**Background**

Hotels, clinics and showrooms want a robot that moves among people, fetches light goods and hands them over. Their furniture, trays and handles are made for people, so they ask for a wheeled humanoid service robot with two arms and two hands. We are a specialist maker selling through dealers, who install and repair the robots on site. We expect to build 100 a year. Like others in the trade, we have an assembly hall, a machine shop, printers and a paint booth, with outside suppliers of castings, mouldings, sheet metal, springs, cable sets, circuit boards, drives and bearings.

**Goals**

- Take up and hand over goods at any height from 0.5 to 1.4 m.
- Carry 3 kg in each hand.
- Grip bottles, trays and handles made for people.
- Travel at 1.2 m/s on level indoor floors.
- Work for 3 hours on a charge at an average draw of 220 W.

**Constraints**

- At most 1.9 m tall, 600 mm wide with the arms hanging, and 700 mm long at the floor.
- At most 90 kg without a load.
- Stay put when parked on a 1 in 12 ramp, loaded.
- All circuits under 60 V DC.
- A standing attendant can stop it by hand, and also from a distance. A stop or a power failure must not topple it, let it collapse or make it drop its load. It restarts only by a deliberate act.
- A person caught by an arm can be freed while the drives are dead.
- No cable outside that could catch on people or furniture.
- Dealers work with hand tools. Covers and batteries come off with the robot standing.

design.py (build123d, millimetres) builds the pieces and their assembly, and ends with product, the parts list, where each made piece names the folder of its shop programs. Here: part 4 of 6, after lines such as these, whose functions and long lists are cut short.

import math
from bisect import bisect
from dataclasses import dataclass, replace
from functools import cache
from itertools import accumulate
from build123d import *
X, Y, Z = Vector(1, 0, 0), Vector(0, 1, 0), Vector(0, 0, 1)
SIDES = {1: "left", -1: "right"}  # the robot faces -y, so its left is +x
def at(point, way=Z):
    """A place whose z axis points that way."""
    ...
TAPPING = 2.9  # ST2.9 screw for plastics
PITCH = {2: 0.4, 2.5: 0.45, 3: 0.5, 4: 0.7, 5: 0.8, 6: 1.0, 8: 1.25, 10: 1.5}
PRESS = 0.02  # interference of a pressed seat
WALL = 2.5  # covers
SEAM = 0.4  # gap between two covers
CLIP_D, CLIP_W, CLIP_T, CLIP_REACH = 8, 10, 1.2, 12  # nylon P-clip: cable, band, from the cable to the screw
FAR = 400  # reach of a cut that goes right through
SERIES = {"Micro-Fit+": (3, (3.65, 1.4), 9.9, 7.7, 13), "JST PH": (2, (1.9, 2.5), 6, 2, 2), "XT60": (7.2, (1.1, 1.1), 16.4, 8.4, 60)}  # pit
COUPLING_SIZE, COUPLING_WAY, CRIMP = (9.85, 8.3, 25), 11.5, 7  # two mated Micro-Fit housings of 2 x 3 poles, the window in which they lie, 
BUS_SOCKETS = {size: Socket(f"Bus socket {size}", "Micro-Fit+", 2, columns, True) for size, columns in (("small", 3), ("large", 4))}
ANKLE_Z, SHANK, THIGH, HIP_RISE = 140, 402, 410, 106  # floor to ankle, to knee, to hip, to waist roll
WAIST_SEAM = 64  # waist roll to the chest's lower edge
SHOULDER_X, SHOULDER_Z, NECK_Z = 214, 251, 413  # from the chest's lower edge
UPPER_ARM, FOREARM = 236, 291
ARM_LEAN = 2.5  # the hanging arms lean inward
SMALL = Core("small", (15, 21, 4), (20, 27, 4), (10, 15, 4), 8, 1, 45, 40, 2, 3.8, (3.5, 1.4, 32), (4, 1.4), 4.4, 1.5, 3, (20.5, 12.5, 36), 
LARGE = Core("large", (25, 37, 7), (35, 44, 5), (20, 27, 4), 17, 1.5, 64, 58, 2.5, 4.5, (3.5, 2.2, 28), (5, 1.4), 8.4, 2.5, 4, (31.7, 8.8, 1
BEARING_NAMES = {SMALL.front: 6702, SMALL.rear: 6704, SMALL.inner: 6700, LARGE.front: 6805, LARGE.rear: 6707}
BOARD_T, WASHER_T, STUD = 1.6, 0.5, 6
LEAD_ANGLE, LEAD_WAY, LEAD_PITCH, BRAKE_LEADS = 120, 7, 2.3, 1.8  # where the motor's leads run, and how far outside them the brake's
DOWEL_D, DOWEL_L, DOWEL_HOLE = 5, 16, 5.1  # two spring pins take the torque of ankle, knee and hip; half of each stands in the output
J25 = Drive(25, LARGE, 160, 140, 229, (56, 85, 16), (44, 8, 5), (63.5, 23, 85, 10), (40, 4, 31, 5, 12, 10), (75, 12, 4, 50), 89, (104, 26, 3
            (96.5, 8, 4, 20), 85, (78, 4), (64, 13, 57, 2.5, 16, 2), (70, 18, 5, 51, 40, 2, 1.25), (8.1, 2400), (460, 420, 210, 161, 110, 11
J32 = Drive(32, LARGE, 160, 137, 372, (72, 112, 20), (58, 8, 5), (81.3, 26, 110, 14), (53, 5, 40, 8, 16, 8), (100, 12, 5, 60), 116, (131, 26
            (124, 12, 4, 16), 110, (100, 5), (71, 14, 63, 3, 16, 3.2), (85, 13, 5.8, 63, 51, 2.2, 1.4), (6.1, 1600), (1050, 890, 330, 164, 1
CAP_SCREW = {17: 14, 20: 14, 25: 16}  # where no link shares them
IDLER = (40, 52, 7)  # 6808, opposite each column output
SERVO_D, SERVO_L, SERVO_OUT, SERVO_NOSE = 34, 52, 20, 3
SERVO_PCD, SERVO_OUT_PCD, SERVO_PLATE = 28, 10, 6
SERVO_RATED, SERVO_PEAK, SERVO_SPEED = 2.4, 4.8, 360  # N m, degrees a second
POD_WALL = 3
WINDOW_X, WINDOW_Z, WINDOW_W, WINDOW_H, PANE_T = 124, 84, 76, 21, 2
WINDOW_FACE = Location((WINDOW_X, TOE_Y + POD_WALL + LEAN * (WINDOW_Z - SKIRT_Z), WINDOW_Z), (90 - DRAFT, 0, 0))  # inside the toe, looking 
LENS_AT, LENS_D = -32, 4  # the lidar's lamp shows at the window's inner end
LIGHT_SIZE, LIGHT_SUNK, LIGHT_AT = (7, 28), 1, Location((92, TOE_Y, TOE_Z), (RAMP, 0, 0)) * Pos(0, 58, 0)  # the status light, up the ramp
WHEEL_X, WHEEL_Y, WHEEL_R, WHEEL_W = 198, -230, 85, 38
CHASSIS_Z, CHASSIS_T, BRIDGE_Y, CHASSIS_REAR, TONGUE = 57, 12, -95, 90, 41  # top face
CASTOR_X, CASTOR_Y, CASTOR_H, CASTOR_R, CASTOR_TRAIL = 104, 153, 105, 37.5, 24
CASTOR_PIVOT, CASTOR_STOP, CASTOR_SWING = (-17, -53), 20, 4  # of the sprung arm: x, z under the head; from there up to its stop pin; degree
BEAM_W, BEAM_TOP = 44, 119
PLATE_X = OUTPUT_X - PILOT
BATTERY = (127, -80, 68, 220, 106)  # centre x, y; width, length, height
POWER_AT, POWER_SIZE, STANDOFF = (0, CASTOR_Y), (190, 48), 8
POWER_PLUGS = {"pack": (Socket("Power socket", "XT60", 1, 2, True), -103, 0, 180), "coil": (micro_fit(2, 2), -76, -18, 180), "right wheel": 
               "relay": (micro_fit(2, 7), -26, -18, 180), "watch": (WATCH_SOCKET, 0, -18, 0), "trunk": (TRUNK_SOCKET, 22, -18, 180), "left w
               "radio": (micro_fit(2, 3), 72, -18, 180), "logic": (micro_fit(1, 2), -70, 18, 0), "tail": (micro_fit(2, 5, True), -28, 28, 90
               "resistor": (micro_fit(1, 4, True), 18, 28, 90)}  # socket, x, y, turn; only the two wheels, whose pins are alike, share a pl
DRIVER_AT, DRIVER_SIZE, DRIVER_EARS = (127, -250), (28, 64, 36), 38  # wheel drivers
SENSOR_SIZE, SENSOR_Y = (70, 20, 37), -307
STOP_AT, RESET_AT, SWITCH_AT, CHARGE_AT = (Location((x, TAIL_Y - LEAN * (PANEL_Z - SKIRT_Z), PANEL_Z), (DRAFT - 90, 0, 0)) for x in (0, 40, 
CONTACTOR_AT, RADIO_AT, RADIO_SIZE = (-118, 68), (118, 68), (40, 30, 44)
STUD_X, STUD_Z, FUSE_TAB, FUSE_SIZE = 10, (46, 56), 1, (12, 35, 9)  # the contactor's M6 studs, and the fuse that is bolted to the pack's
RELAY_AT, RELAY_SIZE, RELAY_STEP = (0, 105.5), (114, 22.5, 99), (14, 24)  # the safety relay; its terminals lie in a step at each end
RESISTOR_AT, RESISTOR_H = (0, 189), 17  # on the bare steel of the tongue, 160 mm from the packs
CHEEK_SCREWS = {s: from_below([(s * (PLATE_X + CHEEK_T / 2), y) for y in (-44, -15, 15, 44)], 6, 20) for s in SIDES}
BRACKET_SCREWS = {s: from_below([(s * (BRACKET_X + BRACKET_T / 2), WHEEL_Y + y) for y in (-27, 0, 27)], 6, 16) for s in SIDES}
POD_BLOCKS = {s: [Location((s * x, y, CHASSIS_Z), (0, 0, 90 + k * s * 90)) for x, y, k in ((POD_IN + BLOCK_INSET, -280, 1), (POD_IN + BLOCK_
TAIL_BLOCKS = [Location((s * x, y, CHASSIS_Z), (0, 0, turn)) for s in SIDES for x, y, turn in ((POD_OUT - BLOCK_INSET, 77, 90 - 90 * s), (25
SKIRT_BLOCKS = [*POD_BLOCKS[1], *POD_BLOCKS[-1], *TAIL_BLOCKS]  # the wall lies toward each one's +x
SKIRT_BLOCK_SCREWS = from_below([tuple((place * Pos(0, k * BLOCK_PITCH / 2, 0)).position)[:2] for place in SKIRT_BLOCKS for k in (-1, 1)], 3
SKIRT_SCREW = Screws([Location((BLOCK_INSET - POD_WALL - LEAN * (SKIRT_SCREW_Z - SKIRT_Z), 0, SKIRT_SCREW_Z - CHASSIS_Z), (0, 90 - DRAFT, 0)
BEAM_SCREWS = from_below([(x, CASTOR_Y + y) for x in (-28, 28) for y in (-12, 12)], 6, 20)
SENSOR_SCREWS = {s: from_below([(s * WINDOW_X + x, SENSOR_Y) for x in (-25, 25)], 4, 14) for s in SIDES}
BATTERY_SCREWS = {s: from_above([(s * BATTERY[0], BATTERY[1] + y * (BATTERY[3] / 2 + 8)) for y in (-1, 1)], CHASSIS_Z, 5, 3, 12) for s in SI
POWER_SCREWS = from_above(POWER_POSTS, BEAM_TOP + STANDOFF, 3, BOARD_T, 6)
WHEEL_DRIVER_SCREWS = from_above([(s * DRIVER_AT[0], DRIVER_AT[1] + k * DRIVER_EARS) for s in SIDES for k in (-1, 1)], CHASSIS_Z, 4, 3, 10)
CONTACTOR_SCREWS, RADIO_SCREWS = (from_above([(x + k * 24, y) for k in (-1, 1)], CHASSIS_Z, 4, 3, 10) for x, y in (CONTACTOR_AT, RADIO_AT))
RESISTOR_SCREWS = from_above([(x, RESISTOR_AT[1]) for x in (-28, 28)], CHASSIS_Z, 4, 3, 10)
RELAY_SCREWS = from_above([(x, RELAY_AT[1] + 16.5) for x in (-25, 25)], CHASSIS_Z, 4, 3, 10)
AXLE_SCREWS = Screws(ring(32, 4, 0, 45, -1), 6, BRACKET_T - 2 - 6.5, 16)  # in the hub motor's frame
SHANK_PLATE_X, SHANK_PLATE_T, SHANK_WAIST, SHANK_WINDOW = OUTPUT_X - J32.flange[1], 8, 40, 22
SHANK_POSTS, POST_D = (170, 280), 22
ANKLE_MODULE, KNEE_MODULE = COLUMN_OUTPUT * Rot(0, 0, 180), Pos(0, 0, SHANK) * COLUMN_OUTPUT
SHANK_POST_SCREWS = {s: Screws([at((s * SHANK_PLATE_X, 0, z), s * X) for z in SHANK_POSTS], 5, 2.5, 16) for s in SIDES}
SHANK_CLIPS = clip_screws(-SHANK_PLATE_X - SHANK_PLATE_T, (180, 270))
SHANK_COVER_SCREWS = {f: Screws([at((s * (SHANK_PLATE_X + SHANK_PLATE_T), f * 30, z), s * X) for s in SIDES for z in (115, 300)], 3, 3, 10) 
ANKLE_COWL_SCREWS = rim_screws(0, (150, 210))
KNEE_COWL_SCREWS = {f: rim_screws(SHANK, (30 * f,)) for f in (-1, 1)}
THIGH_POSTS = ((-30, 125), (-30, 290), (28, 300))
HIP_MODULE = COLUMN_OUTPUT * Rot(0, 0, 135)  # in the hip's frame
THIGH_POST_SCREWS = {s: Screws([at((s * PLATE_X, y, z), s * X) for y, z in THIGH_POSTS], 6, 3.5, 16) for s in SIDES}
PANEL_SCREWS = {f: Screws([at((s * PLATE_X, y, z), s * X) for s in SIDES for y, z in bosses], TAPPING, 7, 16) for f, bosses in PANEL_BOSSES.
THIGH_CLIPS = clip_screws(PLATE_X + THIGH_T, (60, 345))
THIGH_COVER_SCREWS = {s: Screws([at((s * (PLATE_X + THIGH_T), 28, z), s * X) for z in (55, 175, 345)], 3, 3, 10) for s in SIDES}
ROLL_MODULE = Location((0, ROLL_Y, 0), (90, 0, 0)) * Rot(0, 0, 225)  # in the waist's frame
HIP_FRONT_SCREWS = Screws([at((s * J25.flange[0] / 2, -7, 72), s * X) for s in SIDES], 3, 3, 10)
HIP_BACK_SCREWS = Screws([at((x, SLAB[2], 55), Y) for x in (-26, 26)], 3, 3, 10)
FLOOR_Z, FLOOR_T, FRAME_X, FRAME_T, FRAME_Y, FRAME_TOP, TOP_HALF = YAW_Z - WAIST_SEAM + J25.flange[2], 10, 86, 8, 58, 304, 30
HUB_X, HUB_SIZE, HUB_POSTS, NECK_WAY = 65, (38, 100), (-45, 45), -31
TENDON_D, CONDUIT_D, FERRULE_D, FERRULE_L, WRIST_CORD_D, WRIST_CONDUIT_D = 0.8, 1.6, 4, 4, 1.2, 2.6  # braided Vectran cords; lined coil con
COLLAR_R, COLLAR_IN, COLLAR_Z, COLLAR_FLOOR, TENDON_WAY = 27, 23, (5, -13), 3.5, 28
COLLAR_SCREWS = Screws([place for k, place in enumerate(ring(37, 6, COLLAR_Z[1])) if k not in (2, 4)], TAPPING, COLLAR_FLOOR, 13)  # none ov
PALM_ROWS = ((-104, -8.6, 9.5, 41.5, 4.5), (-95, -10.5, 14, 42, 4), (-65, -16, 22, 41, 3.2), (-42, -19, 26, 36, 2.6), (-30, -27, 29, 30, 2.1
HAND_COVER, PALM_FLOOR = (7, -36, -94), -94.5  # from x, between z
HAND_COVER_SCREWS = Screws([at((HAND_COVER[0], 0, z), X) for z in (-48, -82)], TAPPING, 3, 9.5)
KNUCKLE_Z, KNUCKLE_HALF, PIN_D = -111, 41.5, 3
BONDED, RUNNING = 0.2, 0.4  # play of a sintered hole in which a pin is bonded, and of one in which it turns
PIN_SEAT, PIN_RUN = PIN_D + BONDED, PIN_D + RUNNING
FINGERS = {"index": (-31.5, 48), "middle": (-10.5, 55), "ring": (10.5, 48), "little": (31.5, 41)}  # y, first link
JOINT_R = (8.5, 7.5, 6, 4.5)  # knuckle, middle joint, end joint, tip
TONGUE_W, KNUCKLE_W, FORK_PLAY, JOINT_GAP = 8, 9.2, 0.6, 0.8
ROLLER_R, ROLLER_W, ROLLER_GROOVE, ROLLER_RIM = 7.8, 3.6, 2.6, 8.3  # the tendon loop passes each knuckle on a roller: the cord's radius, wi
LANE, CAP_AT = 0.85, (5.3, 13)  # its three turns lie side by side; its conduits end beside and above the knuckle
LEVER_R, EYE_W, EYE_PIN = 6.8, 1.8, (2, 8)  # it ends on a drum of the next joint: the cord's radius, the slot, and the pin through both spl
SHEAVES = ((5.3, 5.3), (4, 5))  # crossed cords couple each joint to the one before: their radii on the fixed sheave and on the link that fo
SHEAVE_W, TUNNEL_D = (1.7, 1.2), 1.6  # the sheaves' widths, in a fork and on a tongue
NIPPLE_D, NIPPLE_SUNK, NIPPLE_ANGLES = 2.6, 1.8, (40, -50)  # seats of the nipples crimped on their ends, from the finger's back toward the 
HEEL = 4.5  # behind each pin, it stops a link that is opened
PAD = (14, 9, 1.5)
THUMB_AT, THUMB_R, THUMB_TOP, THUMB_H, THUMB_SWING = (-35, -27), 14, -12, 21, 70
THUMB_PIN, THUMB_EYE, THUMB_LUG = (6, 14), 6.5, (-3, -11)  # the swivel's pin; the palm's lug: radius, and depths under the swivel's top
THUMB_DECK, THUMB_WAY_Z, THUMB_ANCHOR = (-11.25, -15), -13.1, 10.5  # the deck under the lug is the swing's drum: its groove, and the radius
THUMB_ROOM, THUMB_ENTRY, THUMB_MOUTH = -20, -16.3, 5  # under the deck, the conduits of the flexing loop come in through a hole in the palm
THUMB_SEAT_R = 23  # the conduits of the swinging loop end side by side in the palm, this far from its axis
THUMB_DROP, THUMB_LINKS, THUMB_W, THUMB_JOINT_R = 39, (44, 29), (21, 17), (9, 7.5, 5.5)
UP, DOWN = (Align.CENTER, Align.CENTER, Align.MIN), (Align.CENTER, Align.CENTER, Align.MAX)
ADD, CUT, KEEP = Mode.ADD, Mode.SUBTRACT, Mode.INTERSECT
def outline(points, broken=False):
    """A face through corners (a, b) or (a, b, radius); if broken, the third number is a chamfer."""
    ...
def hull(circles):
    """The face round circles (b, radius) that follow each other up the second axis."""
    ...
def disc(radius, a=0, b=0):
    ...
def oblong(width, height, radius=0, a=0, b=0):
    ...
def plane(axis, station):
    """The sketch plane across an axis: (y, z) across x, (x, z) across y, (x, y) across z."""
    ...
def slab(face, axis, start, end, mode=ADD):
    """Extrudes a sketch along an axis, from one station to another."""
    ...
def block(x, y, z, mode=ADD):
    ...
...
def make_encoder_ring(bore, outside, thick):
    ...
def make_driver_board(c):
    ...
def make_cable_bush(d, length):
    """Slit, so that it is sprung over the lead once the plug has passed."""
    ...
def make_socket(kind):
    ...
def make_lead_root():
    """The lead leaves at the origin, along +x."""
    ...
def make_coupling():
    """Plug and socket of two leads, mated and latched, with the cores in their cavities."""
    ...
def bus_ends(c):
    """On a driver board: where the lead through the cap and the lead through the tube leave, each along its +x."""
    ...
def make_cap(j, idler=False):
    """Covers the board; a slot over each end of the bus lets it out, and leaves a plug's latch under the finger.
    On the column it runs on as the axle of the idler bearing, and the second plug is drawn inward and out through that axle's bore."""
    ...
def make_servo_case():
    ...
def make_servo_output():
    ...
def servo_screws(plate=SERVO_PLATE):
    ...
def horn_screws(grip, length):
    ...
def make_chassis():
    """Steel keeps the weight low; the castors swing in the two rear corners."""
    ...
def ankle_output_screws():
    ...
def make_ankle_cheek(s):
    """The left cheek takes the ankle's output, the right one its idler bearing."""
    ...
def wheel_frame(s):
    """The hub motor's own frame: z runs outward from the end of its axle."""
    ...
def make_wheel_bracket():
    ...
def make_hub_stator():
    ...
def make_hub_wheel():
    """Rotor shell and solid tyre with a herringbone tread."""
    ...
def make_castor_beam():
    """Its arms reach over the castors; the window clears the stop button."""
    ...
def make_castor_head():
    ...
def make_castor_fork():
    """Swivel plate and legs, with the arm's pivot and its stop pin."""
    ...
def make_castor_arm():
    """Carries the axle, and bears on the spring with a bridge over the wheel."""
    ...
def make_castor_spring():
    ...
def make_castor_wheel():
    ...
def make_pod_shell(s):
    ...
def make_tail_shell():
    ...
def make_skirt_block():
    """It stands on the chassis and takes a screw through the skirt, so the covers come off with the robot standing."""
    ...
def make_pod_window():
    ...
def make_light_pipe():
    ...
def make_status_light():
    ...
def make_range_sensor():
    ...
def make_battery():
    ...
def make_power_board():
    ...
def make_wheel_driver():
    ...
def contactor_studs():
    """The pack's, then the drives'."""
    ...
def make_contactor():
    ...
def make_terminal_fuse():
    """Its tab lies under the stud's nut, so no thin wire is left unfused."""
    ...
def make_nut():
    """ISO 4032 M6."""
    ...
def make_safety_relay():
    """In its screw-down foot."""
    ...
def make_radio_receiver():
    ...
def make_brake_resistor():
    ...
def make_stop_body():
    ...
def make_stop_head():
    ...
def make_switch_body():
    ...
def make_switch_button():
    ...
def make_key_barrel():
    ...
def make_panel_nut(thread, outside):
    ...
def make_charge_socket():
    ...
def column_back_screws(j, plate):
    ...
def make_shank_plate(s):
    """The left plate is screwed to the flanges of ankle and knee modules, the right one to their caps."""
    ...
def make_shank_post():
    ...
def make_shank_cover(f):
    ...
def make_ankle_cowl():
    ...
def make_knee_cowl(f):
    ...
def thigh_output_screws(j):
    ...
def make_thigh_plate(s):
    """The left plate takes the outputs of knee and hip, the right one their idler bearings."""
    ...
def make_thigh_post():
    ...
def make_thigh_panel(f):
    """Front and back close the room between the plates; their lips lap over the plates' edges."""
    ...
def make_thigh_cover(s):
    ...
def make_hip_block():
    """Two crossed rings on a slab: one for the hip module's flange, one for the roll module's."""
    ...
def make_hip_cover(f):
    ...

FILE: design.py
def palm_skin(wall=0):
    rows = tuple((z, x0, x1, -width, width, n, n) for z, x0, x1, width, n in PALM_ROWS)
    return skin(rows, wall, (PALM_FLOOR - PALM_ROWS[0][0], 12), 14)


def hand_cover_box(grow, mode):
    x, top, bottom = HAND_COVER
    slab(oblong(2 * (KNUCKLE_HALF - 9) + grow, top - bottom + grow, 8, 0, (top + bottom) / 2), "x", x, FAR, mode)


def lug_angle():
    return math.degrees(math.atan2(THUMB_AT[1], THUMB_AT[0]))


def thumb_way(radius, across, depth, s=1):
    """On a line toward the thumb's swivel, looking out of the palm."""
    return Rot(0, 0, s * lug_angle()) * at((radius, s * across, THUMB_TOP + depth), X)


def swing_seat(end, radius=THUMB_SEAT_R, s=1):
    """In line with the rim of the swing's drum."""
    return thumb_way(radius, end * LEVER_R, THUMB_WAY_Z, s)


def swing_anchor(s=1):
    """In the thumb base's frame; half way through the swing it lies opposite the palm."""
    return Rot(0, 0, s * (lug_angle() + 90 + THUMB_SWING / 2)) * Pos(THUMB_ANCHOR, 0, THUMB_WAY_Z)


def cap_lean():
    return math.degrees(math.asin(ROLLER_R / math.hypot(*CAP_AT)) - math.atan2(*CAP_AT))


def cap_seat(end, s=1):
    """In a knuckle's frame: where a conduit's cap bears. It looks along the cord, straight at the roller's rim."""
    return Pos(end * CAP_AT[0], s * end * LANE, CAP_AT[1]) * Rot(0, 180 - end * cap_lean(), 0)


def seat_caps(places, depth):
    """Each conduit's cap bears on a shoulder, and only the cord passes."""
    drill(places, FERRULE_D + 0.2, depth)
    rod(places, TENDON_D + 0.8, 8, CUT)


def nipple_place(radius, angle):
    return radius * math.cos(math.radians(angle)), radius * math.sin(math.radians(angle))


def fork(pin, radius, tongue, fixed=0):
    """Room for a tongue round the pin at (y, z). If the next joint is coupled to it, each cheek has a fixed sheave and a seat for its cord's nipple."""
    (y, z), narrow = pin, (tongue + FORK_PLAY) / 2
    wide = narrow + SHEAVE_W[0] * bool(fixed)
    block((-FAR, FAR), (y - wide, y + wide), (-FAR, z + radius + JOINT_GAP), CUT)
    if fixed:
        x, rise = nipple_place(fixed, NIPPLE_ANGLES[0])
        for s in SIDES:
            slab(disc(fixed - TENDON_D / 2, 0, z), "y", y + s * narrow, y + s * wide)
        slab(disc(NIPPLE_D / 2, x, z + rise), "y", y - wide - NIPPLE_SUNK, y + wide + NIPPLE_SUNK, CUT)


@cache
def make_palm(s):
    if s < 0:
        return mirrored(make_palm(1), Plane.XZ)
    thumb, radius, lug = Pos(*THUMB_AT, THUMB_TOP + THUMB_LUG[1]), JOINT_R[0], THUMB_LUG[0] - THUMB_LUG[1]
    with BuildPart() as room:
        add(palm_skin(WALL))
        rod([place * Rot(180, 0, 0) for place in HAND_COVER_SCREWS.places], 8, 40, CUT)
        rod([swing_seat(end, TENDON_WAY / 2) for end in SIDES], FERRULE_D + 3.5, 20, CUT)
    with BuildPart() as palm:
        add(palm_skin())
        slab(hull([(KNUCKLE_Z, radius), (KNUCKLE_Z + 10, radius - 0.3)]), "y", 0.6 - KNUCKLE_HALF, KNUCKLE_HALF - 0.6)
        add(room.part, mode=CUT)
        with Locations(thumb * Rot(0, 0, lug_angle())):
            Cylinder(THUMB_EYE, lug, align=UP)
            Box(22, 2 * THUMB_EYE, lug, align=(Align.MAX, Align.CENTER, Align.MIN))
        hand_cover_box(SEAM, CUT)
        rod([thumb], THUMB_PIN[0] + BONDED, lug, CUT)
        drill([Pos(0, 0, COLLAR_Z[1])], TENDON_WAY, 16)
        for y, _ in FINGERS.values():
            fork((y, KNUCKLE_Z), radius, KNUCKLE_W, SHEAVES[0][0])
            seat_caps([Pos(0, y, KNUCKLE_Z) * cap_seat(end) for end in SIDES], 8)
        seat_caps([swing_seat(end) for end in SIDES], 14)
        rod([thumb_way(9, 0, THUMB_ENTRY)], THUMB_MOUTH, 23, CUT)
        rod([at((0, -FAR / 2, KNUCKLE_Z), Y)], PIN_SEAT, FAR, CUT)
        tapped(COLLAR_SCREWS)
        tapped(HAND_COVER_SCREWS)
    return palm.part


def make_hand_cover():
    with BuildPart() as room:
        add(palm_skin(WALL))
        posts(HAND_COVER_SCREWS)
    with BuildPart() as cover:
        add(palm_skin())
        add(room.part, mode=CUT)
        hand_cover_box(0, KEEP)
        cleared(HAND_COVER_SCREWS, 30)
    return cover.part


def cord_planes(link):
    """How far from its middle a link's coupling cords leave the fixed sheaves, and meet those of the next link."""
    return (link.tongue + FORK_PLAY + SHEAVE_W[0]) / 2, (TONGUE_W - SHEAVE_W[1]) / 2


def crossing(link, end):
    """Where a coupling cord leaves its fixed sheave, and meets the next link's. As the link closes, the cord from its back (end = 1) closes the next one too; the other opens it."""
    (fixed, own), (outer, inner) = link.crossed, cord_planes(link)
    lean = math.asin((fixed + own) / link.length)
    x, z = end * math.cos(lean), math.sin(lean)
    return Vector(fixed * x, end * outer, -fixed * z), Vector(-own * x, end * inner, own * z - link.length)


def make_finger_link(sizes):
    """A tongue at its root, a fork at its end, and two tunnels for the coupling cords. A first link has a slot for the roller and an open groove on either side for the tendon loop;
    the tongue of a second one holds the loop's drum. Both are round about their pins, so the loop keeps its length, and rubs on nothing."""
    length, r0, r1, width, tongue, tip = sizes.length, sizes.r0, sizes.r1, sizes.width, sizes.tongue / 2, not sizes.crossed
    with BuildPart() as link:
        slab(hull([(-length, r1), (0, r0)]), "y", -width / 2, width / 2)
        fillet([e for e in link.edges() if abs(abs(e.center().Y) - width / 2) < 0.01], 3.5 if tip else 1.8)
        for s in SIDES:
            block((-FAR, FAR), (s * tongue, s * FAR), (-r0 - JOINT_GAP, FAR), CUT)
        floor = r0 + JOINT_GAP - 0.1
        slab(Rot(0, 0, sizes.stop) * outline([(-1, r0 - 1), (0.5, floor), (HEEL, floor), (HEEL + 1, r0 / 4)]), "y", -tongue, tongue)
        if sizes.own:
            rebate = oblong(FAR, FAR, 0, 0, FAR / 2 - sizes.own - 0.5) - disc(sizes.own - TENDON_D / 2)
            for s in SIDES:
                slab(rebate, "y", s * (tongue - SHEAVE_W[1]), s * tongue, CUT)
            slab(disc(NIPPLE_D / 2, *nipple_place(sizes.own, NIPPLE_ANGLES[1])), "y", -tongue, tongue, CUT)
        if not tip:
            fork((0, -length), r1, TONGUE_W, sizes.fixed)
            rod([at((0, -width / 2, -length), Y)], PIN_SEAT, width, CUT)
            for start, end in (crossing(sizes, end) for end in SIDES):
                way = (end - start).normalized()
                rod([at(start + way * (r0 - 2), way)], TUNNEL_D, (end - start).length - r0 - r1 + 4, CUT)
        rod([at((0, -width / 2, 0), Y)], PIN_RUN, width, CUT)
        if sizes.tendon == ROLLER_R:
            slab(disc(ROLLER_RIM + RUNNING) + oblong(FAR, FAR, 0, 0, FAR / 2 - r0 / 2), "y", -(ROLLER_W + RUNNING) / 2, (ROLLER_W + RUNNING) / 2, CUT)
            slab(oblong(FAR, FAR) - hull([(-length, LEVER_R - TENDON_D), (0, ROLLER_R - TENDON_D)]), "y", -LANE - 0.65, LANE + 0.65, CUT)
        elif sizes.tendon:
            eyes = disc(EYE_PIN[0] / 2 + TENDON_D + 0.2, 0, -LEVER_R)
            slab(oblong(FAR, FAR, 0, 0, FAR / 2 - LEVER_R - TENDON_D) - disc(LEVER_R - TENDON_D / 2) + eyes, "y", -EYE_W / 2, EYE_W / 2, CUT)
            rod([at((0, -tongue, -LEVER_R), Y)], EYE_PIN[0] + BONDED, 2 * tongue, CUT)
    return link.part


def make_knuckle_roller():
    """The opening cord lies over it, and the closing cord takes a full turn, so neither lifts off as the knuckle bends."""
    bore, floor, side, groove = (PIN_D + 0.05) / 2, ROLLER_R - TENDON_D / 2, ROLLER_W / 2, ROLLER_GROOVE / 2
    with BuildPart() as roller:
        turned([(bore, -side), (ROLLER_RIM, -side), (ROLLER_RIM, -groove), (floor, -groove), (floor, groove), (ROLLER_RIM, groove), (ROLLER_RIM, side), (bore, side)])
    return roller.part


def pad_place(tip):
    """On the flat of a tip's inner side."""
    lean = math.degrees(math.asin((tip.r0 - tip.r1) / tip.length))
    return Pos(0, 0, -tip.length) * Rot(0, -lean, 0) * Location((-tip.r1, 0, PAD[0] / 2), (0, -90, 0))


def make_pad():
    with BuildPart() as pad:
        slab(oblong(PAD[0], PAD[1] - 1, 2.5), "z", 0, PAD[2])
    return pad.part


@cache
def make_thumb_base(s):
    """Swivels on the palm's lug and ends in the fork of the thumb's first joint, which bends toward -x. The deck under the lug is the drum of the swinging loop, whose eyes lie on a pin in the wall.
    The conduits of the flexing loop run on into it and end over the knuckle, so the swing leaves that loop alone."""
    if s < 0:
        return mirrored(make_thumb_base(1), Plane.XZ)
    radius, anchor, (deck, under), rim = THUMB_JOINT_R[0], swing_anchor(), THUMB_DECK, LEVER_R + 1.1
    to_anchor = Rot(0, 0, lug_angle() + THUMB_SWING / 2)
    with BuildPart() as base:
        turned([(0, 0), (THUMB_R - 6.5, 0), (THUMB_R, -3.2), (THUMB_R, -THUMB_H, 2), (0, -THUMB_H)], broken=False)  # bevelled to pass the forearm's band
        slab(hull([(-THUMB_DROP, radius), (-THUMB_H + 4, radius)]), "y", -THUMB_W[0] / 2, THUMB_W[0] / 2)
        fork((0, -THUMB_DROP), radius, KNUCKLE_W, SHEAVES[0][0])
        with BuildSketch(plane("z", THUMB_ROOM)):
            Circle(rim - 0.2)
            for angle in range(0, THUMB_SWING + 1, THUMB_SWING // 2):
                with Locations(Rot(0, 0, lug_angle() - 90 + angle)):
                    Rectangle(30, 2 * rim - 0.6, align=(Align.MIN, Align.CENTER))
        extrude(amount=THUMB_LUG[0] + 0.25 - THUMB_ROOM, mode=CUT)
        rod([Pos(0, 0, under)], 2 * rim, deck - under)
        band = hull([(0, rim + 0.1), (THUMB_ANCHOR, EYE_PIN[0] / 2 + TENDON_D + 0.2)]) - disc(LEVER_R - TENDON_D / 2)
        slab(to_anchor * band, "z", THUMB_WAY_Z - EYE_W / 2, THUMB_WAY_Z + EYE_W / 2, CUT)
        drill([anchor * Pos(0, 0, EYE_PIN[1] / 2)], EYE_PIN[0] + BONDED, THUMB_H)
        drill([Location()], THUMB_PIN[0] + RUNNING, -under)
        rod([at((0, -FAR / 2, -THUMB_DROP), Y)], PIN_SEAT, FAR, CUT)
        seat_caps([Pos(0, 0, -THUMB_DROP) * cap_seat(end) for end in SIDES], 7)
    return base.part


# ================================================================ where each copy goes, and in which order

PIECES, PLACES, BODIES = {}, {}, {"base": []}
JOINS, JOINTS, COUPLES, DRIVEN, BENDS, CABLES, ORDER = [], [], [], [], [], [], []
SILVER, GREY, BLACK = "#c4c7cc paint", "#6d6c6a paint", "#1b1b1d paint"
RED, YELLOW, BLUE, SHEATH, CORD = "red rubber", "yellow rubber", "blue rubber", "black rubber", "white plastic"
BEND = 3.25  # a cable's least radius, in diameters
ALU, STRONG, ANODISED, DARK = "aluminium 6061-T6", "aluminium 7075-T6", "anodised aluminium", "black anodised"


def made(name, material, finish, maker, *args):
    folder = name.lower().replace(" ", "_")
    PIECES.setdefault(name, (maker, args, {"folder": folder, "material": material, "finish": finish}))
    return name


def printed(name, finish, maker, *args):
    return made(name, "PA12", finish, maker, *args)


def moulded(name, finish, maker, *args):
    return made(name, "PC-ABS", finish, maker, *args)


def bought(name, unit, material, finish, grams, maker, *args, threads=()):
    entry = {"bought": unit, "material": material, "finish": finish, "grams": grams}
    PIECES.setdefault(name, (maker, args, {**entry, "threads": list(threads)} if threads else entry))
    return name


def standard(name, size, maker, *args):
    PIECES.setdefault(name, (maker, args, {"bought": size}))
    return name


def threads(places, m, depth, male=False, pitch=None):
    return [{"male": male, "d": m, "pitch": pitch or PITCH[m], "from": spot(p), "to": spot(p, (0, 0, -depth))} for p in places]


def spot(frame, point=(0, 0, 0)):
    return [round(v, 3) for v in (frame * Pos(*point)).position]


def toward(frame, way=(0, 0, 1)):
    return [round(a - b, 5) for a, b in zip((frame * Pos(*way)).position, frame.position)]


def put(piece, place, body):
    """Places a copy and gives its name."""
    PLACES.setdefault(piece, []).append(place)
    name = f"{piece}-{len(PLACES[piece])}"
    BODIES.setdefault(body, []).append(name)
    return name


def step(steps, names, way=None, travel=60):
    names = [names] if isinstance(names, str) else list(names)
    steps.append({"put": names} if way is None else {"put": names, "from": list(way), "travel": travel})
    return names[0]


def fit(steps, piece, place, body, way=None, travel=60):
    return step(steps, put(piece, place, body), way, travel)


def group(steps, name, inner, way=None, travel=60):
    """What was built aside goes in as one."""
    steps.append({"group": name, "steps": inner})
    step(steps, "@" + name, way, travel)


def screw(steps, screws, frame, body, deep=45):
    """Drives a set of screws; those that point the same way are one step."""
    size = f"{TAPPING}x{screws.length:g}" if screws.m == TAPPING else f"M{screws.m:g}x{screws.length:g}"
    name, norm = ("Screw ST", "TAPPING") if screws.m == TAPPING else ("Countersunk screw ", "ISO10642") if screws.flush else ("Screw ", "ISO4762")
    piece = standard(name + size, f"{norm} {size}", make_flush_screw if screws.flush else make_screw, screws.m, screws.length)
    ways = {}
    for head in screws.on(frame).heads:
        ways.setdefault(tuple(toward(head)), []).append(put(piece, head, body))
    for way, names in ways.items():
        step(steps, names, way, screws.length + deep * (screws.grip > 2.5) + 5)


def join(a, b, how):
    JOINS.append([a, b, how])


def hinge(name, on, moves, frame, way=(0, 0, 1), span=None):
    JOINTS.append({"name": name, "type": "hinge", "on": on, "moves": moves, "at": spot(frame), "axis": toward(frame, way), **({"range": list(span)} if span else {})})


def bearing(steps, sizes, place, inner_body, outer_body, way, travel=30):
    number = BEARING_NAMES.get(sizes, 6808)
    unit, grams = f"ball bearing {number}-2RS, {sizes[0]} x {sizes[1]} x {sizes[2]}", 0.0042 * (sizes[1] ** 2 - sizes[0] ** 2) * sizes[2]
    inner = put(bought(f"Bearing {number} inner", unit, "bearing steel", "bright steel", round(0.35 * grams, 1), make_bearing_inner, sizes), place, inner_body)
    outer = put(bought(f"Bearing {number} outer", unit, "bearing steel", "bright steel", round(0.65 * grams, 1), make_bearing_outer, sizes), place, outer_body)
    step(steps, [inner, outer], way, travel)
    return inner, outer


def board_socket(kind):
    unit = f"{kind.series} {'right-angle' if kind.angled else 'upright'} board socket with keyed plug, {kind.rows} x {kind.columns} poles of {SERIES[kind.series][4]} A"
    return bought(kind.name, unit, "PA6", "#e0b020 plastic", round(0.0016 * kind.length * kind.width * kind.mated, 1), make_socket, kind)


def bus_end(c):
    if c is LARGE:
        return board_socket(BUS_SOCKETS[c.name])
    return bought("Lead root", "soldered board lead with moulded strain relief, 2 cores of 1 mm2 and 4 for signals, crimp contacts at its free end", "PA6", "black plastic", 1, make_lead_root)


def coupling(steps, place, body, way, travel=30):
    """It joins the leads of two small modules. A lead's crimped contacts pass the wire tube, and are clicked into their housing afterwards."""
    fit(steps, bought("Bus coupling", "Micro-Fit+ latching plug and socket for two leads, 2 x 3 poles of 13 A", "PA6", "#e0b020 plastic", 3, make_coupling), place, body, way, travel)

def module(joint, j, frame, parent, child, span, speed, sense=1, housed=1, turn=0, idler=False, linked=False):
    """Builds a joint module aside and lists its joint. The housing is on the parent (housed = 1) or on the child (-1);
    the joint turns about sense times the module's z; linked: a link shares the cap's screws."""
    c, n, (bearing_g, gear_g, brake_g, stack_g, coil_g, rotor_g) = j.core, j.size, j.grams
    case, out = (parent, child)[::housed]
    spin, turned_out, front, rear, steps = f"{joint} rotor", frame * Rot(0, 0, turn), toward(frame), toward(frame, (0, 0, -1)), []
    series = "flat" if c is SMALL else "high-torque cup" if j is J25 else "cup"
    gear = f"strain wave reducer, hollow {series} component set {n}, {j.ratio} to 1, {j.rated} N m{' mean torque' * (j is J25)}"
    motor = f"frameless torque motor {j.motor[0]} x {j.motor[1]}, bore {j.motor[4]}, {j.motor[6]} N m, 48 V, wound for {j.winding[0]} A and {j.winding[1]} rpm"
    brake = f"thin spring-applied brake {j.brake[5]} N m, 48 V, {j.brake[0]} x {j.brake[1]}"
    roller = f"sealed crossed roller output bearing for gear size {n}, {j.bearing[1]} x {j.bearing[2]}"
    down = lambda depth: frame * Pos(0, 0, -depth)

    housing = fit(steps, made(f"Motor housing {n}", ALU, DARK, make_motor_housing, j), frame, case)
    front_inner, _ = bearing(steps, c.front, down(j.brake0), spin, case, rear, 60)
    lining = put(bought(f"Brake disc {n}", brake, "steel", "black linings", round(0.1 * brake_g), make_brake_disc, j), frame, spin)
    step(steps, [put(bought(f"Brake {n}", brake, "steel", "zinc steel", round(0.9 * brake_g), make_brake_body, j), frame, case), lining], rear)
    screw(steps, j.brake_screws, frame, case)
    stator = put(bought(f"Stator {n}", motor, "laminated silicon steel", "steel", stack_g, make_stator, j), frame, case)
    step(steps, [stator, put(bought(f"Windings {n}", motor, "copper, potted", "copper", coil_g, make_windings, j), frame, case)], rear)
    join(stator, housing, "glue")

    aside = []
    shaft = fit(aside, made(f"Rotor shaft {n}", "alloy steel 42CrMo4", "blackened steel", make_rotor_shaft, j), frame, spin)
    rotor = fit(aside, bought(f"Rotor {n}", motor, "steel ring with neodymium magnets", "nickel", rotor_g, make_rotor, j), frame, spin, front)
    rear_inner, _ = bearing(aside, c.rear, down(j.rear0 + c.rear[2]), spin, case, rear)
    group(steps, spin, aside, rear, 90)
    cam = fit(steps, bought(f"Wave generator {n}", gear, "bearing steel", "bright steel", round(0.3 * gear_g), make_wave_generator, j), frame, spin, front, 30)
    for seated, how in ((rotor, "glue"), (cam, "press"), (front_inner, "press"), (rear_inner, "press")):
        join(seated, shaft, how)
    washer = bought(f"Wave washer {c.rear[1]}", f"wave spring washer for bearing {BEARING_NAMES[c.rear]}, 0.3 thick, 1.2 free, 40 N at {WASHER_T}", "spring steel", "blackened steel", 0.5, make_wave_washer, c)
    fit(steps, washer, down(j.cover1 - c.lip), case, rear, 20)
    fit(steps, made(f"End cover {n}", ALU, ANODISED, make_end_cover, j), frame, case, rear, 30)
    fit(steps, bought(f"Circular spline {n}", gear, "cast iron", "grey steel", round(0.5 * gear_g), make_circular_spline, j), frame, case, front, 30)
    fit(steps, made(f"Gear housing {n}", ALU, DARK, make_gear_housing, j), frame, case, front)

    aside = []
    holes = [*threads(j.output_screws(0, 0).places, j.output[2], output_depth(j)), *threads(j.boss_screws.places, j.boss[3], thread_depth(j.boss_screws))]
    step(aside, [put(bought(f"Output ring {n}", roller, "bearing steel", "bright steel", round(0.45 * bearing_g), make_output_ring, j, threads=holes), turned_out, out),
                 put(bought(f"Output bearing {n}", roller, "bearing steel", "bright steel", round(0.55 * bearing_g), make_output_bearing, j), frame, case)])
    flexspline = fit(aside, bought(f"Flexspline {n}", gear, "alloy steel", "bright steel", round(0.2 * gear_g), make_flexspline, j), turned_out, out, rear, 50)
    tube = fit(aside, made(f"Wire tube {n}", STRONG, ANODISED, make_wire_tube, j), turned_out, out, rear)
    screw(aside, j.boss_screws, turned_out, out)
    group(steps, f"{joint} output", aside, front, 130)
    screw(steps, j.tie_screws, frame, case)

    inner, _ = bearing(steps, c.inner, down(j.inner1), out, spin, rear, 20)
    join(inner, tube, "press")
    fine = f"on one face with {c.motor_ring[2]} poles"  # the controller takes each ring's stray field off the other's reading
    for name, bore, outside, (thick, gap, *_), poles, body, carrier in (("Motor", c.rear[0], motor_ring_d(c), c.motor_ring, fine, spin, shaft), ("Output", *c.inner[:2], c.output_ring, "across its diameter", out, tube)):
        magnet = bought(f"{name} encoder ring {bore}", f"ring magnet {bore} x {outside:g} x {thick:g}, N48H, magnetised {poles}, for a 14 bit angle sensor", "sintered neodymium", "nickel",
                        round(0.0059 * thick * (outside**2 - bore**2), 1), make_encoder_ring, bore, outside, thick)
        join(fit(steps, magnet, down(j.board0 - gap), body, rear, 15), carrier, "glue")
    face = down(j.board0) * Rot(180, 0, 0)
    board = fit(steps, made(f"Driver board {c.name}", "FR4", "green", make_driver_board, c), face, case, rear, 20)
    screw(steps, j.board_screws, frame, case)
    for place in bus_ends(c):
        join(fit(steps, bus_end(c), face * place * Pos(0, 0, BOARD_T), case, rear, 20), board, "solder")
    fit(steps, made(f"{'Idler cap' if idler else 'Cap'} {n}", ALU, DARK, make_cap, j, idler), frame, case, rear, 30)
    if not linked:
        screw(steps, j.back_screws(0, CAP_SCREW[n]), frame, case)

    hinge(joint, parent, child, frame, (0, 0, sense), span)
    hinge(spin, case, spin, frame)
    COUPLES.append({"follows": spin, "drive": joint, "ratio": -j.ratio * sense * housed, "between": [cam, flexspline], "unit": True})
    DRIVEN.append({"joint": joint, "by": [stator, rotor], "rated": j.rated, "peak": j.peak, "speed": speed, "brake": True})
    slot, past, coils, inside = frame * Rot(0, 0, LEAD_ANGLE), j.motor[0] / 2 + 0.9, 1.3 - j.brake0 - j.brake[1], -j.cover0 - 1.7
    for colour, y in zip((RED, YELLOW, SHEATH), (-LEAD_PITCH, 0, LEAD_PITCH)):
        cable(1.2, colour, on(case, slot, (j.motor[3] / 2 + 2.6, y, -j.stack1 - j.motor[2]), (lead_r(j), y, -j.board0)))
    for y in (-LEAD_PITCH / 2, LEAD_PITCH / 2):
        cable(0.8, BLUE, on(case, slot, (j.brake[0] / 2, y, coils), (past, y, coils), (past, y, inside), (lead_r(j) + BRAKE_LEADS, y, inside), (lead_r(j) + BRAKE_LEADS, y, -j.board0)))
    MODULES[joint] = j, frame, case, out
    return steps


def servo(steps, frame, case, out, way, plate=SERVO_PLATE):
    unit = f"servo actuator {SERVO_D} x {SERVO_L} mm with strain wave gear 8, 100 to 1, {SERVO_RATED} N m, {SERVO_SPEED // 6} rpm, 24 to 60 V, power-off brake, encoder and CAN driver"
    pair = [put(bought("Servo case", unit, "aluminium", DARK, 135, make_servo_case, threads=threads(servo_screws().places, 2.5, 6)), frame, case),
            put(bought("Servo output", unit, "steel", "bright steel", 20, make_servo_output, threads=threads(horn_screws(0, 0).places, 3, 6)), frame, out)]
    step(steps, pair, way, 70)
    screw(steps, servo_screws(plate), frame, case)
    return pair


def on(body, frame, *points):
    """Corners of a cable's way that lie on one body."""
    return [(body, (frame * Pos(*point)).position) for point in points]


def rounded(runs, radius):
    """Bodies, points and directions along a way whose corners are rounded."""
    corners = [corner for run in runs for corner in run]
    ways = [(b - a).normalized() for (_, a), (_, b) in zip(corners, corners[1:])]
    through = [(*corners[0], ways[0])]
    for (body, corner), before, after in zip(corners[1:], ways, ways[1:]):
        leg = radius * max(math.tan(math.radians(before.get_angle(after)) / 2), 0.1)
        through += [(body, corner - before * leg, before), (body, corner + after * leg, after)]
    through.append((*corners[-1], ways[-1]))
    return [a for a, b in zip(through, through[1:]) if (a[1] - b[1]).length > 0.06 * radius] + through[-1:]


def strand(d, finish, through):
    CABLES.append({"d": d, "finish": finish, "through": [[body, [round(v, 2) for v in point], [round(v, 4) for v in way]] for body, point, way in through]})


def cable(d, finish, *runs):
    """A cable through corners, each rounded to a little over three diameters."""
    strand(d, finish, rounded(runs, BEND * d))


def bundle_r(core):
    d, places = core.strands
    return d * (0.5 + max(math.hypot(*place) for place in places))


def coupled(way, body, place):
    """Two leads, which end at their crimped contacts in a coupling."""
    k = min(range(1, len(way)), key=lambda k: Edge.make_line(way[k - 1][1], way[k][1]).distance_to(place.position))
    _, point, along = way[k]
    middle = point - along * (point - place.position).dot(along)
    return [*way[:k], (body, middle - along * CRIMP, along)], [(body, middle + along * CRIMP, along), *way[k:]]


def bus(core, *runs, twist=0, parted=None):
    """The bus runs as loose cores side by side, which twist in the joints more freely than a sheathed cable. On the trunk it gives the way of the fourth, the watch cable."""
    d, places = core.strands
    through = rounded(runs, BEND * d + bundle_r(core) - d / 2)
    start = through[0][2]
    bend = next(way for *_, way in through if way.get_angle(start) > 1)
    up = (start * start.dot(bend) - bend).normalized().rotate(Axis((0, 0, 0), start), twist)
    ups = [up]
    for (*_, before), (*_, after) in zip(through, through[1:]):
        ups.append(ups[-1] - (before + after) * (ups[-1].dot(after) / (1 + before.dot(after))))
    ways = [[(body, point + (way.cross(up) * across + up * above) * d, way) for (body, point, way), up in zip(through, ups)] for across, above in places]
    for way, finish in zip(ways, (RED, SHEATH, BLUE)):
        for lead in coupled(way, *parted) if parted else [way]:
            strand(d, finish, lead)
    return ways[-1]


FLOOR = Location()
ANKLE = Pos(0, 0, ANKLE_Z)
KNEE = ANKLE * Pos(0, 0, SHANK)
HIP = KNEE * Pos(0, 0, THIGH)
WAIST = HIP * Pos(0, 0, HIP_RISE)
CHEST = WAIST * Pos(0, 0, WAIST_SEAM)
HEAD_AT = CHEST * Pos(0, 0, NECK_Z)
ABOUT = {s: Rot(0, 0, 90 - 90 * s) for s in SIDES}  # a left piece turned round for the right side
ARM = {s: CHEST * Location((s * SHOULDER_X, 0, SHOULDER_Z), (0, s * ARM_LEAN, 0)) for s in SIDES}
ELBOW = {s: ARM[s] * Pos(0, 0, -UPPER_ARM) * ABOUT[s] for s in SIDES}
WRIST = {s: ELBOW[s] * Pos(0, 0, -FOREARM) for s in SIDES}
END = {-1: "front", 1: "back"}
POWER_BOARD, HUB_BOARD = Pos(*POWER_AT, BEAM_TOP + STANDOFF), CHEST * Pos(HUB_X, 0, FLOOR_Z + FLOOR_T + STANDOFF)
TYRES, PALMS, MODULES = {}, {}, {}


def lay_base(steps):
    fit(steps, made("Chassis", "mild steel S235", "black paint", make_chassis), FLOOR, "base")
    fit(steps, made("Castor beam", ALU, ANODISED, make_castor_beam), FLOOR, "base", Z)
    screw(steps, BEAM_SCREWS, FLOOR, "base")
    for s, side in SIDES.items():
        unit, place = "sprung swivel castor, stem M10, 75 x 24 polyurethane, 60 kg, 55 N/mm", Pos(s * CASTOR_X, CASTOR_Y, CASTOR_H) * Rot(0, 0, 90)
        swivel, arm = f"{side} castor", f"{side} castor arm"
        step(steps, [put(bought("Castor head", unit, "steel", "zinc steel", 37, make_castor_head, threads=threads([Pos(0, 0, 14)], 10, 14, True)), place, "base"),
                     put(bought("Castor fork", unit, "steel", "zinc steel", 125, make_castor_fork), place, swivel),
                     put(bought("Castor spring", unit, "polyurethane rubber", "#d09020 rubber", 6, make_castor_spring), place, swivel),
                     put(bought("Castor arm", unit, "steel", "zinc steel", 115, make_castor_arm), place, arm),
                     put(bought("Castor wheel", unit, "rubber", "dark grey rubber", 100, make_castor_wheel), place, f"{side} castor wheel")], -Z, 45)
        hinge(swivel, "base", swivel, place)
        hinge(arm, swivel, arm, place * Pos(CASTOR_PIVOT[0], 0, CASTOR_PIVOT[1]), (0, 1, 0), (-CASTOR_SWING, CASTOR_SWING))
        BENDS.append([last("Castor spring"), last("Castor arm")])
        JOINTS[-1]["holds_by"] = BENDS[-1]  # the block keeps the arm at mid-travel; the wheel only drops where the floor falls away
        hinge(f"{side} castor wheel", arm, f"{side} castor wheel", place * Pos(CASTOR_TRAIL, 0, CASTOR_R - CASTOR_H), (0, 1, 0))

        aside, frame, unit = [], wheel_frame(s), "hub motor 6.5 inch with encoder and 5 N m parking brake, 48 V 250 W, 8 N m, flange mount"
        fit(aside, made("Wheel bracket", ALU, ANODISED, make_wheel_bracket), Pos(0, WHEEL_Y, 0) * ABOUT[s] * Pos(0, -WHEEL_Y, 0), "base")
        pair = [put(bought("Hub stator", unit, "steel", "steel", 1700, make_hub_stator, threads=threads(AXLE_SCREWS.places, 6, 13)), frame, "base"),
                put(bought("Hub wheel", unit, "rubber", "#2a2a2a rubber", 1500, make_hub_wheel), frame, f"{side} wheel")]
        step(aside, pair, s * X, 20)
        screw(aside, AXLE_SCREWS, frame, "base")
        group(steps, f"{side} wheel unit", aside, Z)
        screw(steps, BRACKET_SCREWS[s], FLOOR, "base")
        hinge(f"{side} wheel", "base", f"{side} wheel", frame, (0, 0, s))
        DRIVEN.append({"joint": f"{side} wheel", "by": pair, "rated": 8, "peak": 20, "speed": 1000, "brake": True})
        TYRES.update({f"{side} wheel": pair[1], f"{side} castor wheel": last("Castor wheel")})

        holes = threads(SENSOR_SCREWS[1].on(Pos(-WINDOW_X, -SENSOR_Y, -CHASSIS_Z)).places, 4, 9)
        fit(steps, bought("Range sensor", "solid-state lidar, 100 degrees, RS-485, 12 V 2 W", "ABS", "black plastic", 70, make_range_sensor, threads=holes), Pos(s * WINDOW_X, SENSOR_Y, CHASSIS_Z), "base", Z)
        screw(steps, SENSOR_SCREWS[s], FLOOR, "base")
        unit = "hub motor driver, 48 V 15 A, with quick-stop input, brake output, CAN in and out, 12 V for a sensor and a lamp, and through terminals for the sensor's data"
        fit(steps, bought("Wheel driver", unit, "aluminium", DARK, 140, make_wheel_driver), Pos(s * DRIVER_AT[0], DRIVER_AT[1], CHASSIS_Z), "base", Z)
    screw(steps, WHEEL_DRIVER_SCREWS, FLOOR, "base")
    for name, unit, finish, grams, maker, place, screws in (
            ("Contactor", "sealed DC contactor 100 A, 24 V coil, with mirror contact and M6 studs", "black plastic", 190, make_contactor, Pos(*CONTACTOR_AT, CHASSIS_Z), CONTACTOR_SCREWS),
            ("Safety relay", "two-channel safety relay, 24 V, cross-fault detection, monitored reset and feedback, contacts of 3 A at 60 V DC, one at once and one after 1.8 s", "#e8c020 plastic", 240,
             make_safety_relay, Pos(*RELAY_AT, CHASSIS_Z), RELAY_SCREWS),
            ("Radio stop receiver", "receiver of a hand-held radio emergency stop, 24 V, two safety contacts", "#e8c020 plastic", 80, make_radio_receiver, Pos(*RADIO_AT, CHASSIS_Z), RADIO_SCREWS),
            ("Brake resistor", "aluminium-clad resistor 10 ohm 50 W with thermal cut-out contact, opening at 90 C", "#c8a030 paint", 40, make_brake_resistor, Pos(*RESISTOR_AT, CHASSIS_Z), RESISTOR_SCREWS)):
        studs = threads([stud * Pos(0, 0, STUD_Z[1] - STUD_Z[0]) for stud in contactor_studs()], 6, STUD_Z[1] - STUD_Z[0], True) if name == "Contactor" else ()
        fit(steps, bought(name, unit, "aluminium", finish, grams, maker, threads=studs), place, "base", Z)
        screw(steps, screws, FLOOR, "base")
    pack, drives = (Pos(*CONTACTOR_AT, CHASSIS_Z) * stud for stud in contactor_studs())
    fit(steps, bought("Terminal fuse", "bolt-on fuse holder for an M6 stud, with fuse 7.5 A 80 V DC", "PA6", "black plastic", 9, make_terminal_fuse), pack, "base", Z, 20)
    step(steps, [put(standard("Nut M6", "ISO4032 M6", make_nut), place, "base") for place in (pack * Pos(0, 0, FUSE_TAB), drives)], Z, 20)
    plugged_board(steps, made("Power board", "FR4", "green", make_power_board), POWER_BOARD, POWER_PLUGS, POWER_SCREWS, FLOOR, "base")
    step(steps, [put(made("Skirt block", ALU, "bright aluminium", make_skirt_block), place, "base") for place in SKIRT_BLOCKS], Z, 20)
    screw(steps, SKIRT_BLOCK_SCREWS, FLOOR, "base")


def standoff(m, length):
    holes = [*threads([Pos(0, 0, length)], m, STUD), *threads([Location()], m, STUD, True)]
    return bought(f"Standoff M{m:g}x{length:g}", f"brass pillar M{m:g} x {length:g}, male and female", "brass", "brass", 0.2 * length, make_standoff, m, length, STUD, threads=holes)


def cable_bush(steps, d, length, place, body, wall):
    """Lines a cable's hole in metal."""
    bush = bought(f"Cable bush {d:g}", f"slit nylon cable bush {d:g} x {length:g}", "PA6", "black plastic", 0.25, make_cable_bush, d, length)
    join(fit(steps, bush, place, body, toward(place), 25), wall, "glue")


def socket_at(plugs, name):
    _, x, y, turn = plugs[name]
    return Location((x, y, BOARD_T), (0, 0, turn))


def plugged_board(steps, piece, place, plugs, screws, frame, body):
    """A board with its sockets, on standoffs."""
    aside = []
    for post in screws.on(frame).places:
        fit(steps, standoff(3, STANDOFF), post * Pos(0, 0, -STANDOFF), body, Z, 30)
    board = fit(aside, piece, place, body)
    for name, (kind, *_) in plugs.items():
        join(fit(aside, board_socket(kind), place * socket_at(plugs, name), body, Z, 15), board, "solder")
    group(steps, piece.lower(), aside, Z)
    screw(steps, screws, frame, body)


def panel_button(steps, joint, case, head, nut, travel, place, body, kind="slide"):
    """A push button or key switch with its nut, in a wall as thick as the pods'."""
    pair, back = [put(case, place, body), put(head, place, joint)], toward(place, (0, 0, -1))
    step(steps, pair, toward(place))
    JOINTS.append({"name": joint, "type": kind, "on": body, "moves": joint, "at": spot(place), "axis": back, "range": [0, travel], "holds_by": pair[::-1]})
    fit(steps, nut, place, body, back, 50)


def stop_button(steps, joint, place, body):
    unit = "compact latching stop button for a 22 mm hole, 40 mm mushroom, 2 NC"
    case = bought("Stop button body", unit, "PA6", "#e8c020 plastic", 42, make_stop_body, threads=threads([Pos(0, 0, -0.5)], 22, 13, True, 1.5))
    nut = bought("Stop button nut", "panel nut M22 x 1.5", "PA6", "grey plastic", 4, make_panel_nut, 22, 29, threads=threads([Pos(0, 0, -POD_WALL)], 22, 5, False, 1.5))
    panel_button(steps, joint, case, bought("Stop button head", unit, "PA6", "red plastic", 14, make_stop_head), nut, 4.9, place, body)


def panel_switch(name, unit):
    """Body and nut of a switch for a 19 mm hole."""
    return (bought(f"{name} body", unit, "stainless steel 304", "stainless steel", 21.6, make_switch_body, threads=threads([Location()], 19, 16, True, 1)),
            bought(f"{name} nut", "panel nut M19 x 1", "brass", "nickel", 4.2, make_panel_nut, 19, 24, threads=threads([Pos(0, 0, -POD_WALL)], 19, 5, False, 1)))


def push_button(steps, name, action, place, body):
    unit = f"panel push button 19 mm, {action}, flush, 5 A"
    case, nut = panel_switch(name, unit)
    panel_button(steps, name.lower(), case, bought(name, unit, "stainless steel 304", "stainless steel", 3.6, make_switch_button), nut, 2.6, place, body)


def key_switch(steps, name, place, body):
    unit = "panel key switch 19 mm, spring return, flush, 3 A"
    case, nut = panel_switch(name, unit)
    panel_button(steps, name.lower(), case, bought(name, unit, "stainless steel 304", "stainless steel", 6, make_key_barrel), nut, 90, place, body, "hinge")


def skirt_screws(steps, blocks):
    screw(steps, replace(SKIRT_SCREW, places=[place * SKIRT_SCREW.places[0] for place in blocks]), FLOOR, "base", 10)


def lay_base_covers(steps):
    for s in SIDES:
        unit = "lithium iron phosphate battery 25.6 V 16 Ah with protection board, fuse and thermistor"
        fit(steps, bought("Battery", unit, "ABS", "#24508c plastic", 3300, make_battery), Pos(s * BATTERY[0], BATTERY[1], CHASSIS_Z), "base", Z, 140)
        screw(steps, BATTERY_SCREWS[s], FLOOR, "base", 150)
    for s, side in SIDES.items():
        aside = []
        pod = fit(aside, moulded(f"Pod shell {side}", SILVER, make_pod_shell, s), FLOOR, "base")
        pane = made("Pod window", "acrylic", "#1c1440 plastic", make_pod_window)  # dark to the eye and clear to the lidar's infrared
        window, ramp = Pos((s - 1) * WINDOW_X, 0, 0) * WINDOW_FACE * ABOUT[s], Pos((s - 1) * LIGHT_AT.position.X, 0, 0) * LIGHT_AT
        join(fit(aside, pane, window, "base", Y, 10), pod, "glue")
        lens = bought("Light pipe", f"panel light pipe {LENS_D} mm", "PC", "white plastic", 0.06, make_light_pipe)
        join(fit(aside, lens, window * Pos(LENS_AT, 0, 0), "base", toward(window), 10), last(pane), "glue")
        lamp = bought("Status light", "flat LED light bar 7 x 28, white, 12 V 0.3 W, with twin lead", "PC", "white plastic", 0.5, make_status_light)
        join(fit(aside, lamp, ramp, "base", toward(ramp), 10), pod, "glue")
        cable(1.6, RED, on("base", ramp, (0, 0, -LIGHT_SUNK), (0, 0, -14)), on("base", FLOOR, (s * DRIVER_AT[0], -270, 125), (s * DRIVER_AT[0], -270, CHASSIS_Z + DRIVER_SIZE[2])))
        group(steps, f"{side} pod", aside, Z, 150)
        skirt_screws(steps, POD_BLOCKS[s])
    aside = []
    fit(aside, moulded("Tail shell", SILVER, make_tail_shell), FLOOR, "base")
    stop_button(aside, "stop button", STOP_AT, "base")
    fit(aside, bought("Charge socket", "circular connector GX16, 2 poles, 10 A", "zinc", "chrome", 12, make_charge_socket, threads=threads([Location()], 16, 12, True, 1)), CHARGE_AT, "base", toward(CHARGE_AT), 20)
    nut = bought("Charge socket nut", "panel nut M16 x 1", "brass", "nickel", 3, make_panel_nut, 16, 20, threads=threads([Pos(0, 0, -POD_WALL)], 16, 5, False, 1))
    fit(aside, nut, CHARGE_AT, "base", toward(CHARGE_AT, (0, 0, -1)), 20)
    push_button(aside, "Power button", "latching", SWITCH_AT, "base")
    push_button(aside, "Reset button", "momentary", RESET_AT, "base")
    group(steps, "tail", aside)
    steps[-1]["path"] = [[0, 8, 0], [0, 0, 150]]  # it comes down behind the power board, and slides home
    skirt_screws(steps, TAIL_BLOCKS)


def idler(steps, frame, inner_body, outer_body, cap):
    inner, _ = bearing(steps, IDLER, frame * at((-PLATE_X, 0, 0), -X), inner_body, outer_body, -X)
    join(inner, cap, "press")


def dowel(steps, places, frame, body, link):
    """Spring pins yield to the pitch of the two drilled holes, and leave the centring to the spigot."""
    piece = bought(f"Spring pin {DOWEL_D}x{DOWEL_L}", f"slotted spring pin ISO 8752 {DOWEL_D} x {DOWEL_L}, heavy duty, 17.5 kN", "spring steel", "blackened steel", 1.5, make_spring_pin, DOWEL_HOLE + PRESS, DOWEL_L)
    for place in places:
        join(fit(steps, piece, frame * place, body, toward(frame), 30), link, "press")


def clip(steps, screws, frame, body):
    piece = bought("Cable clip", f"nylon P-clip {CLIP_D} mm, for M4", "PA6", "black plastic", 0.7, make_cable_clip)
    step(steps, [put(piece, place, body) for place in screws.on(frame).places], toward(frame * screws.places[0]), 20)
    screw(steps, screws, frame, body)


def last(piece):
    return f"{piece}-{len(PLACES[piece])}"


def lay_shank(steps):
    aside, caps = [], []
    fit(aside, made("Shank plate left", STRONG, ANODISED, make_shank_plate, 1), ANKLE, "shank")
    for joint, frame, parent, child, span, speed, sense, housed in (("ankle", ANKLE_MODULE, "base", "shank", (-10, 80), 45, 1, -1), ("knee", KNEE_MODULE, "shank", "thigh", (0, 150), 60, -1, 1)):
        group(aside, f"{joint} module", module(joint, J32, ANKLE * frame, parent, child, span, speed, sense, housed, idler=True, linked=True), -X, 40)
        screw(aside, J32.mount_screws(False), ANKLE * frame, "shank")
        caps.append(last("Idler cap 32"))
    for z in SHANK_POSTS:
        fit(aside, made("Shank post", ALU, ANODISED, make_shank_post), ANKLE * at((0, 0, z), X), "shank", -X, 20)
    screw(aside, SHANK_POST_SCREWS[1], ANKLE, "shank")
    fit(aside, made("Shank plate right", STRONG, ANODISED, make_shank_plate, -1), ANKLE, "shank", -X, 45)
    screw(aside, SHANK_POST_SCREWS[-1], ANKLE, "shank")
    for frame in (ANKLE_MODULE, KNEE_MODULE):
        screw(aside, column_back_screws(J32, SHANK_PLATE_T), ANKLE * frame, "shank")
    clip(aside, SHANK_CLIPS, ANKLE, "shank")
    fit(aside, printed("Ankle cowl", GREY, make_ankle_cowl), ANKLE, "shank", -Z, 80)
    screw(aside, ANKLE_COWL_SCREWS, ANKLE, "shank")
    for f, end in END.items():
        fit(aside, printed(f"Shank cover {end}", GREY, make_shank_cover, f), ANKLE, "shank", f * Y, 80)
        screw(aside, SHANK_COVER_SCREWS[f], ANKLE, "shank")
        fit(aside, printed(f"Knee cowl {end}", GREY, make_knee_cowl, f), ANKLE, "shank", f * Y, 80)
        screw(aside, KNEE_COWL_SCREWS[f], ANKLE, "shank")
    idler(aside, ANKLE, "shank", "base", caps[0])
    idler(aside, KNEE, "shank", "thigh", caps[1])
    for s, side in SIDES.items():
        fit(aside, made(f"Ankle cheek {side}", STRONG, DARK, make_ankle_cheek, s), FLOOR, "base", s * X, 20)
    dowel(aside, J32.dowels, ANKLE * ANKLE_MODULE, "base", last("Ankle cheek left"))
    screw(aside, ankle_output_screws(), ANKLE * ANKLE_MODULE, "base")
    group(steps, "shank", aside, Z)
    for s in SIDES:
        screw(steps, CHEEK_SCREWS[s], FLOOR, "base")


def lay_thigh_and_hip(steps):
    plate = fit(steps, made("Thigh plate left", STRONG, ANODISED, make_thigh_plate, 1), KNEE, "thigh", X, 20)
    dowel(steps, J32.dowels, ANKLE * KNEE_MODULE, "thigh", plate)
    screw(steps, thigh_output_screws(J32), ANKLE * KNEE_MODULE, "thigh")
    for y, z in THIGH_POSTS:
        fit(steps, made("Thigh post", ALU, ANODISED, make_thigh_post), KNEE * at((0, y, z), X), "thigh", -X, 20)
    screw(steps, THIGH_POST_SCREWS[1], KNEE, "thigh")

    aside, roll = [], WAIST * ROLL_MODULE
    fit(aside, made("Hip block", STRONG, ANODISED, make_hip_block), HIP, "hip")
    group(aside, "hip module", module("hip", J25, HIP * HIP_MODULE, "thigh", "hip", (-20, 90), 60, 1, -1, idler=True), X, 130)
    screw(aside, J25.mount_screws(), HIP * HIP_MODULE, "hip")
    group(aside, "waist roll module", module("waist roll", J25, roll, "hip", "waist", (-20, 20), 60), -Y, 110)
    screw(aside, J25.mount_screws(), roll, "hip")
    for f, screws in ((-1, HIP_FRONT_SCREWS), (1, HIP_BACK_SCREWS)):
        fit(aside, printed(f"Hip cover {END[f]}", GREY, make_hip_cover, f), HIP, "hip", f * Y, 90)
        screw(aside, screws, HIP, "hip")
    idler(aside, HIP, "hip", "thigh", last("Idler cap 25"))
    group(steps, "hip", aside, -X, 160)
    dowel(steps, J25.dowels, HIP * HIP_MODULE, "thigh", plate)
    screw(steps, thigh_output_screws(J25), HIP * HIP_MODULE, "thigh")
    clip(steps, THIGH_CLIPS, KNEE, "thigh")
    fit(steps, made("Thigh plate right", STRONG, ANODISED, make_thigh_plate, -1), KNEE, "thigh", -X, 20)
    screw(steps, THIGH_POST_SCREWS[-1], KNEE, "thigh")
    for f, end in END.items():
        fit(steps, printed(f"Thigh panel {end}", GREY, make_thigh_panel, f), KNEE, "thigh", f * Y, 120)
        screw(steps, PANEL_SCREWS[f], KNEE, "thigh")
    for s, side in SIDES.items():
        fit(steps, moulded(f"Thigh cover {side}", SILVER, make_thigh_cover, s), KNEE, "thigh", s * X, 40)
        screw(steps, THIGH_COVER_SCREWS[s], KNEE, "thigh")
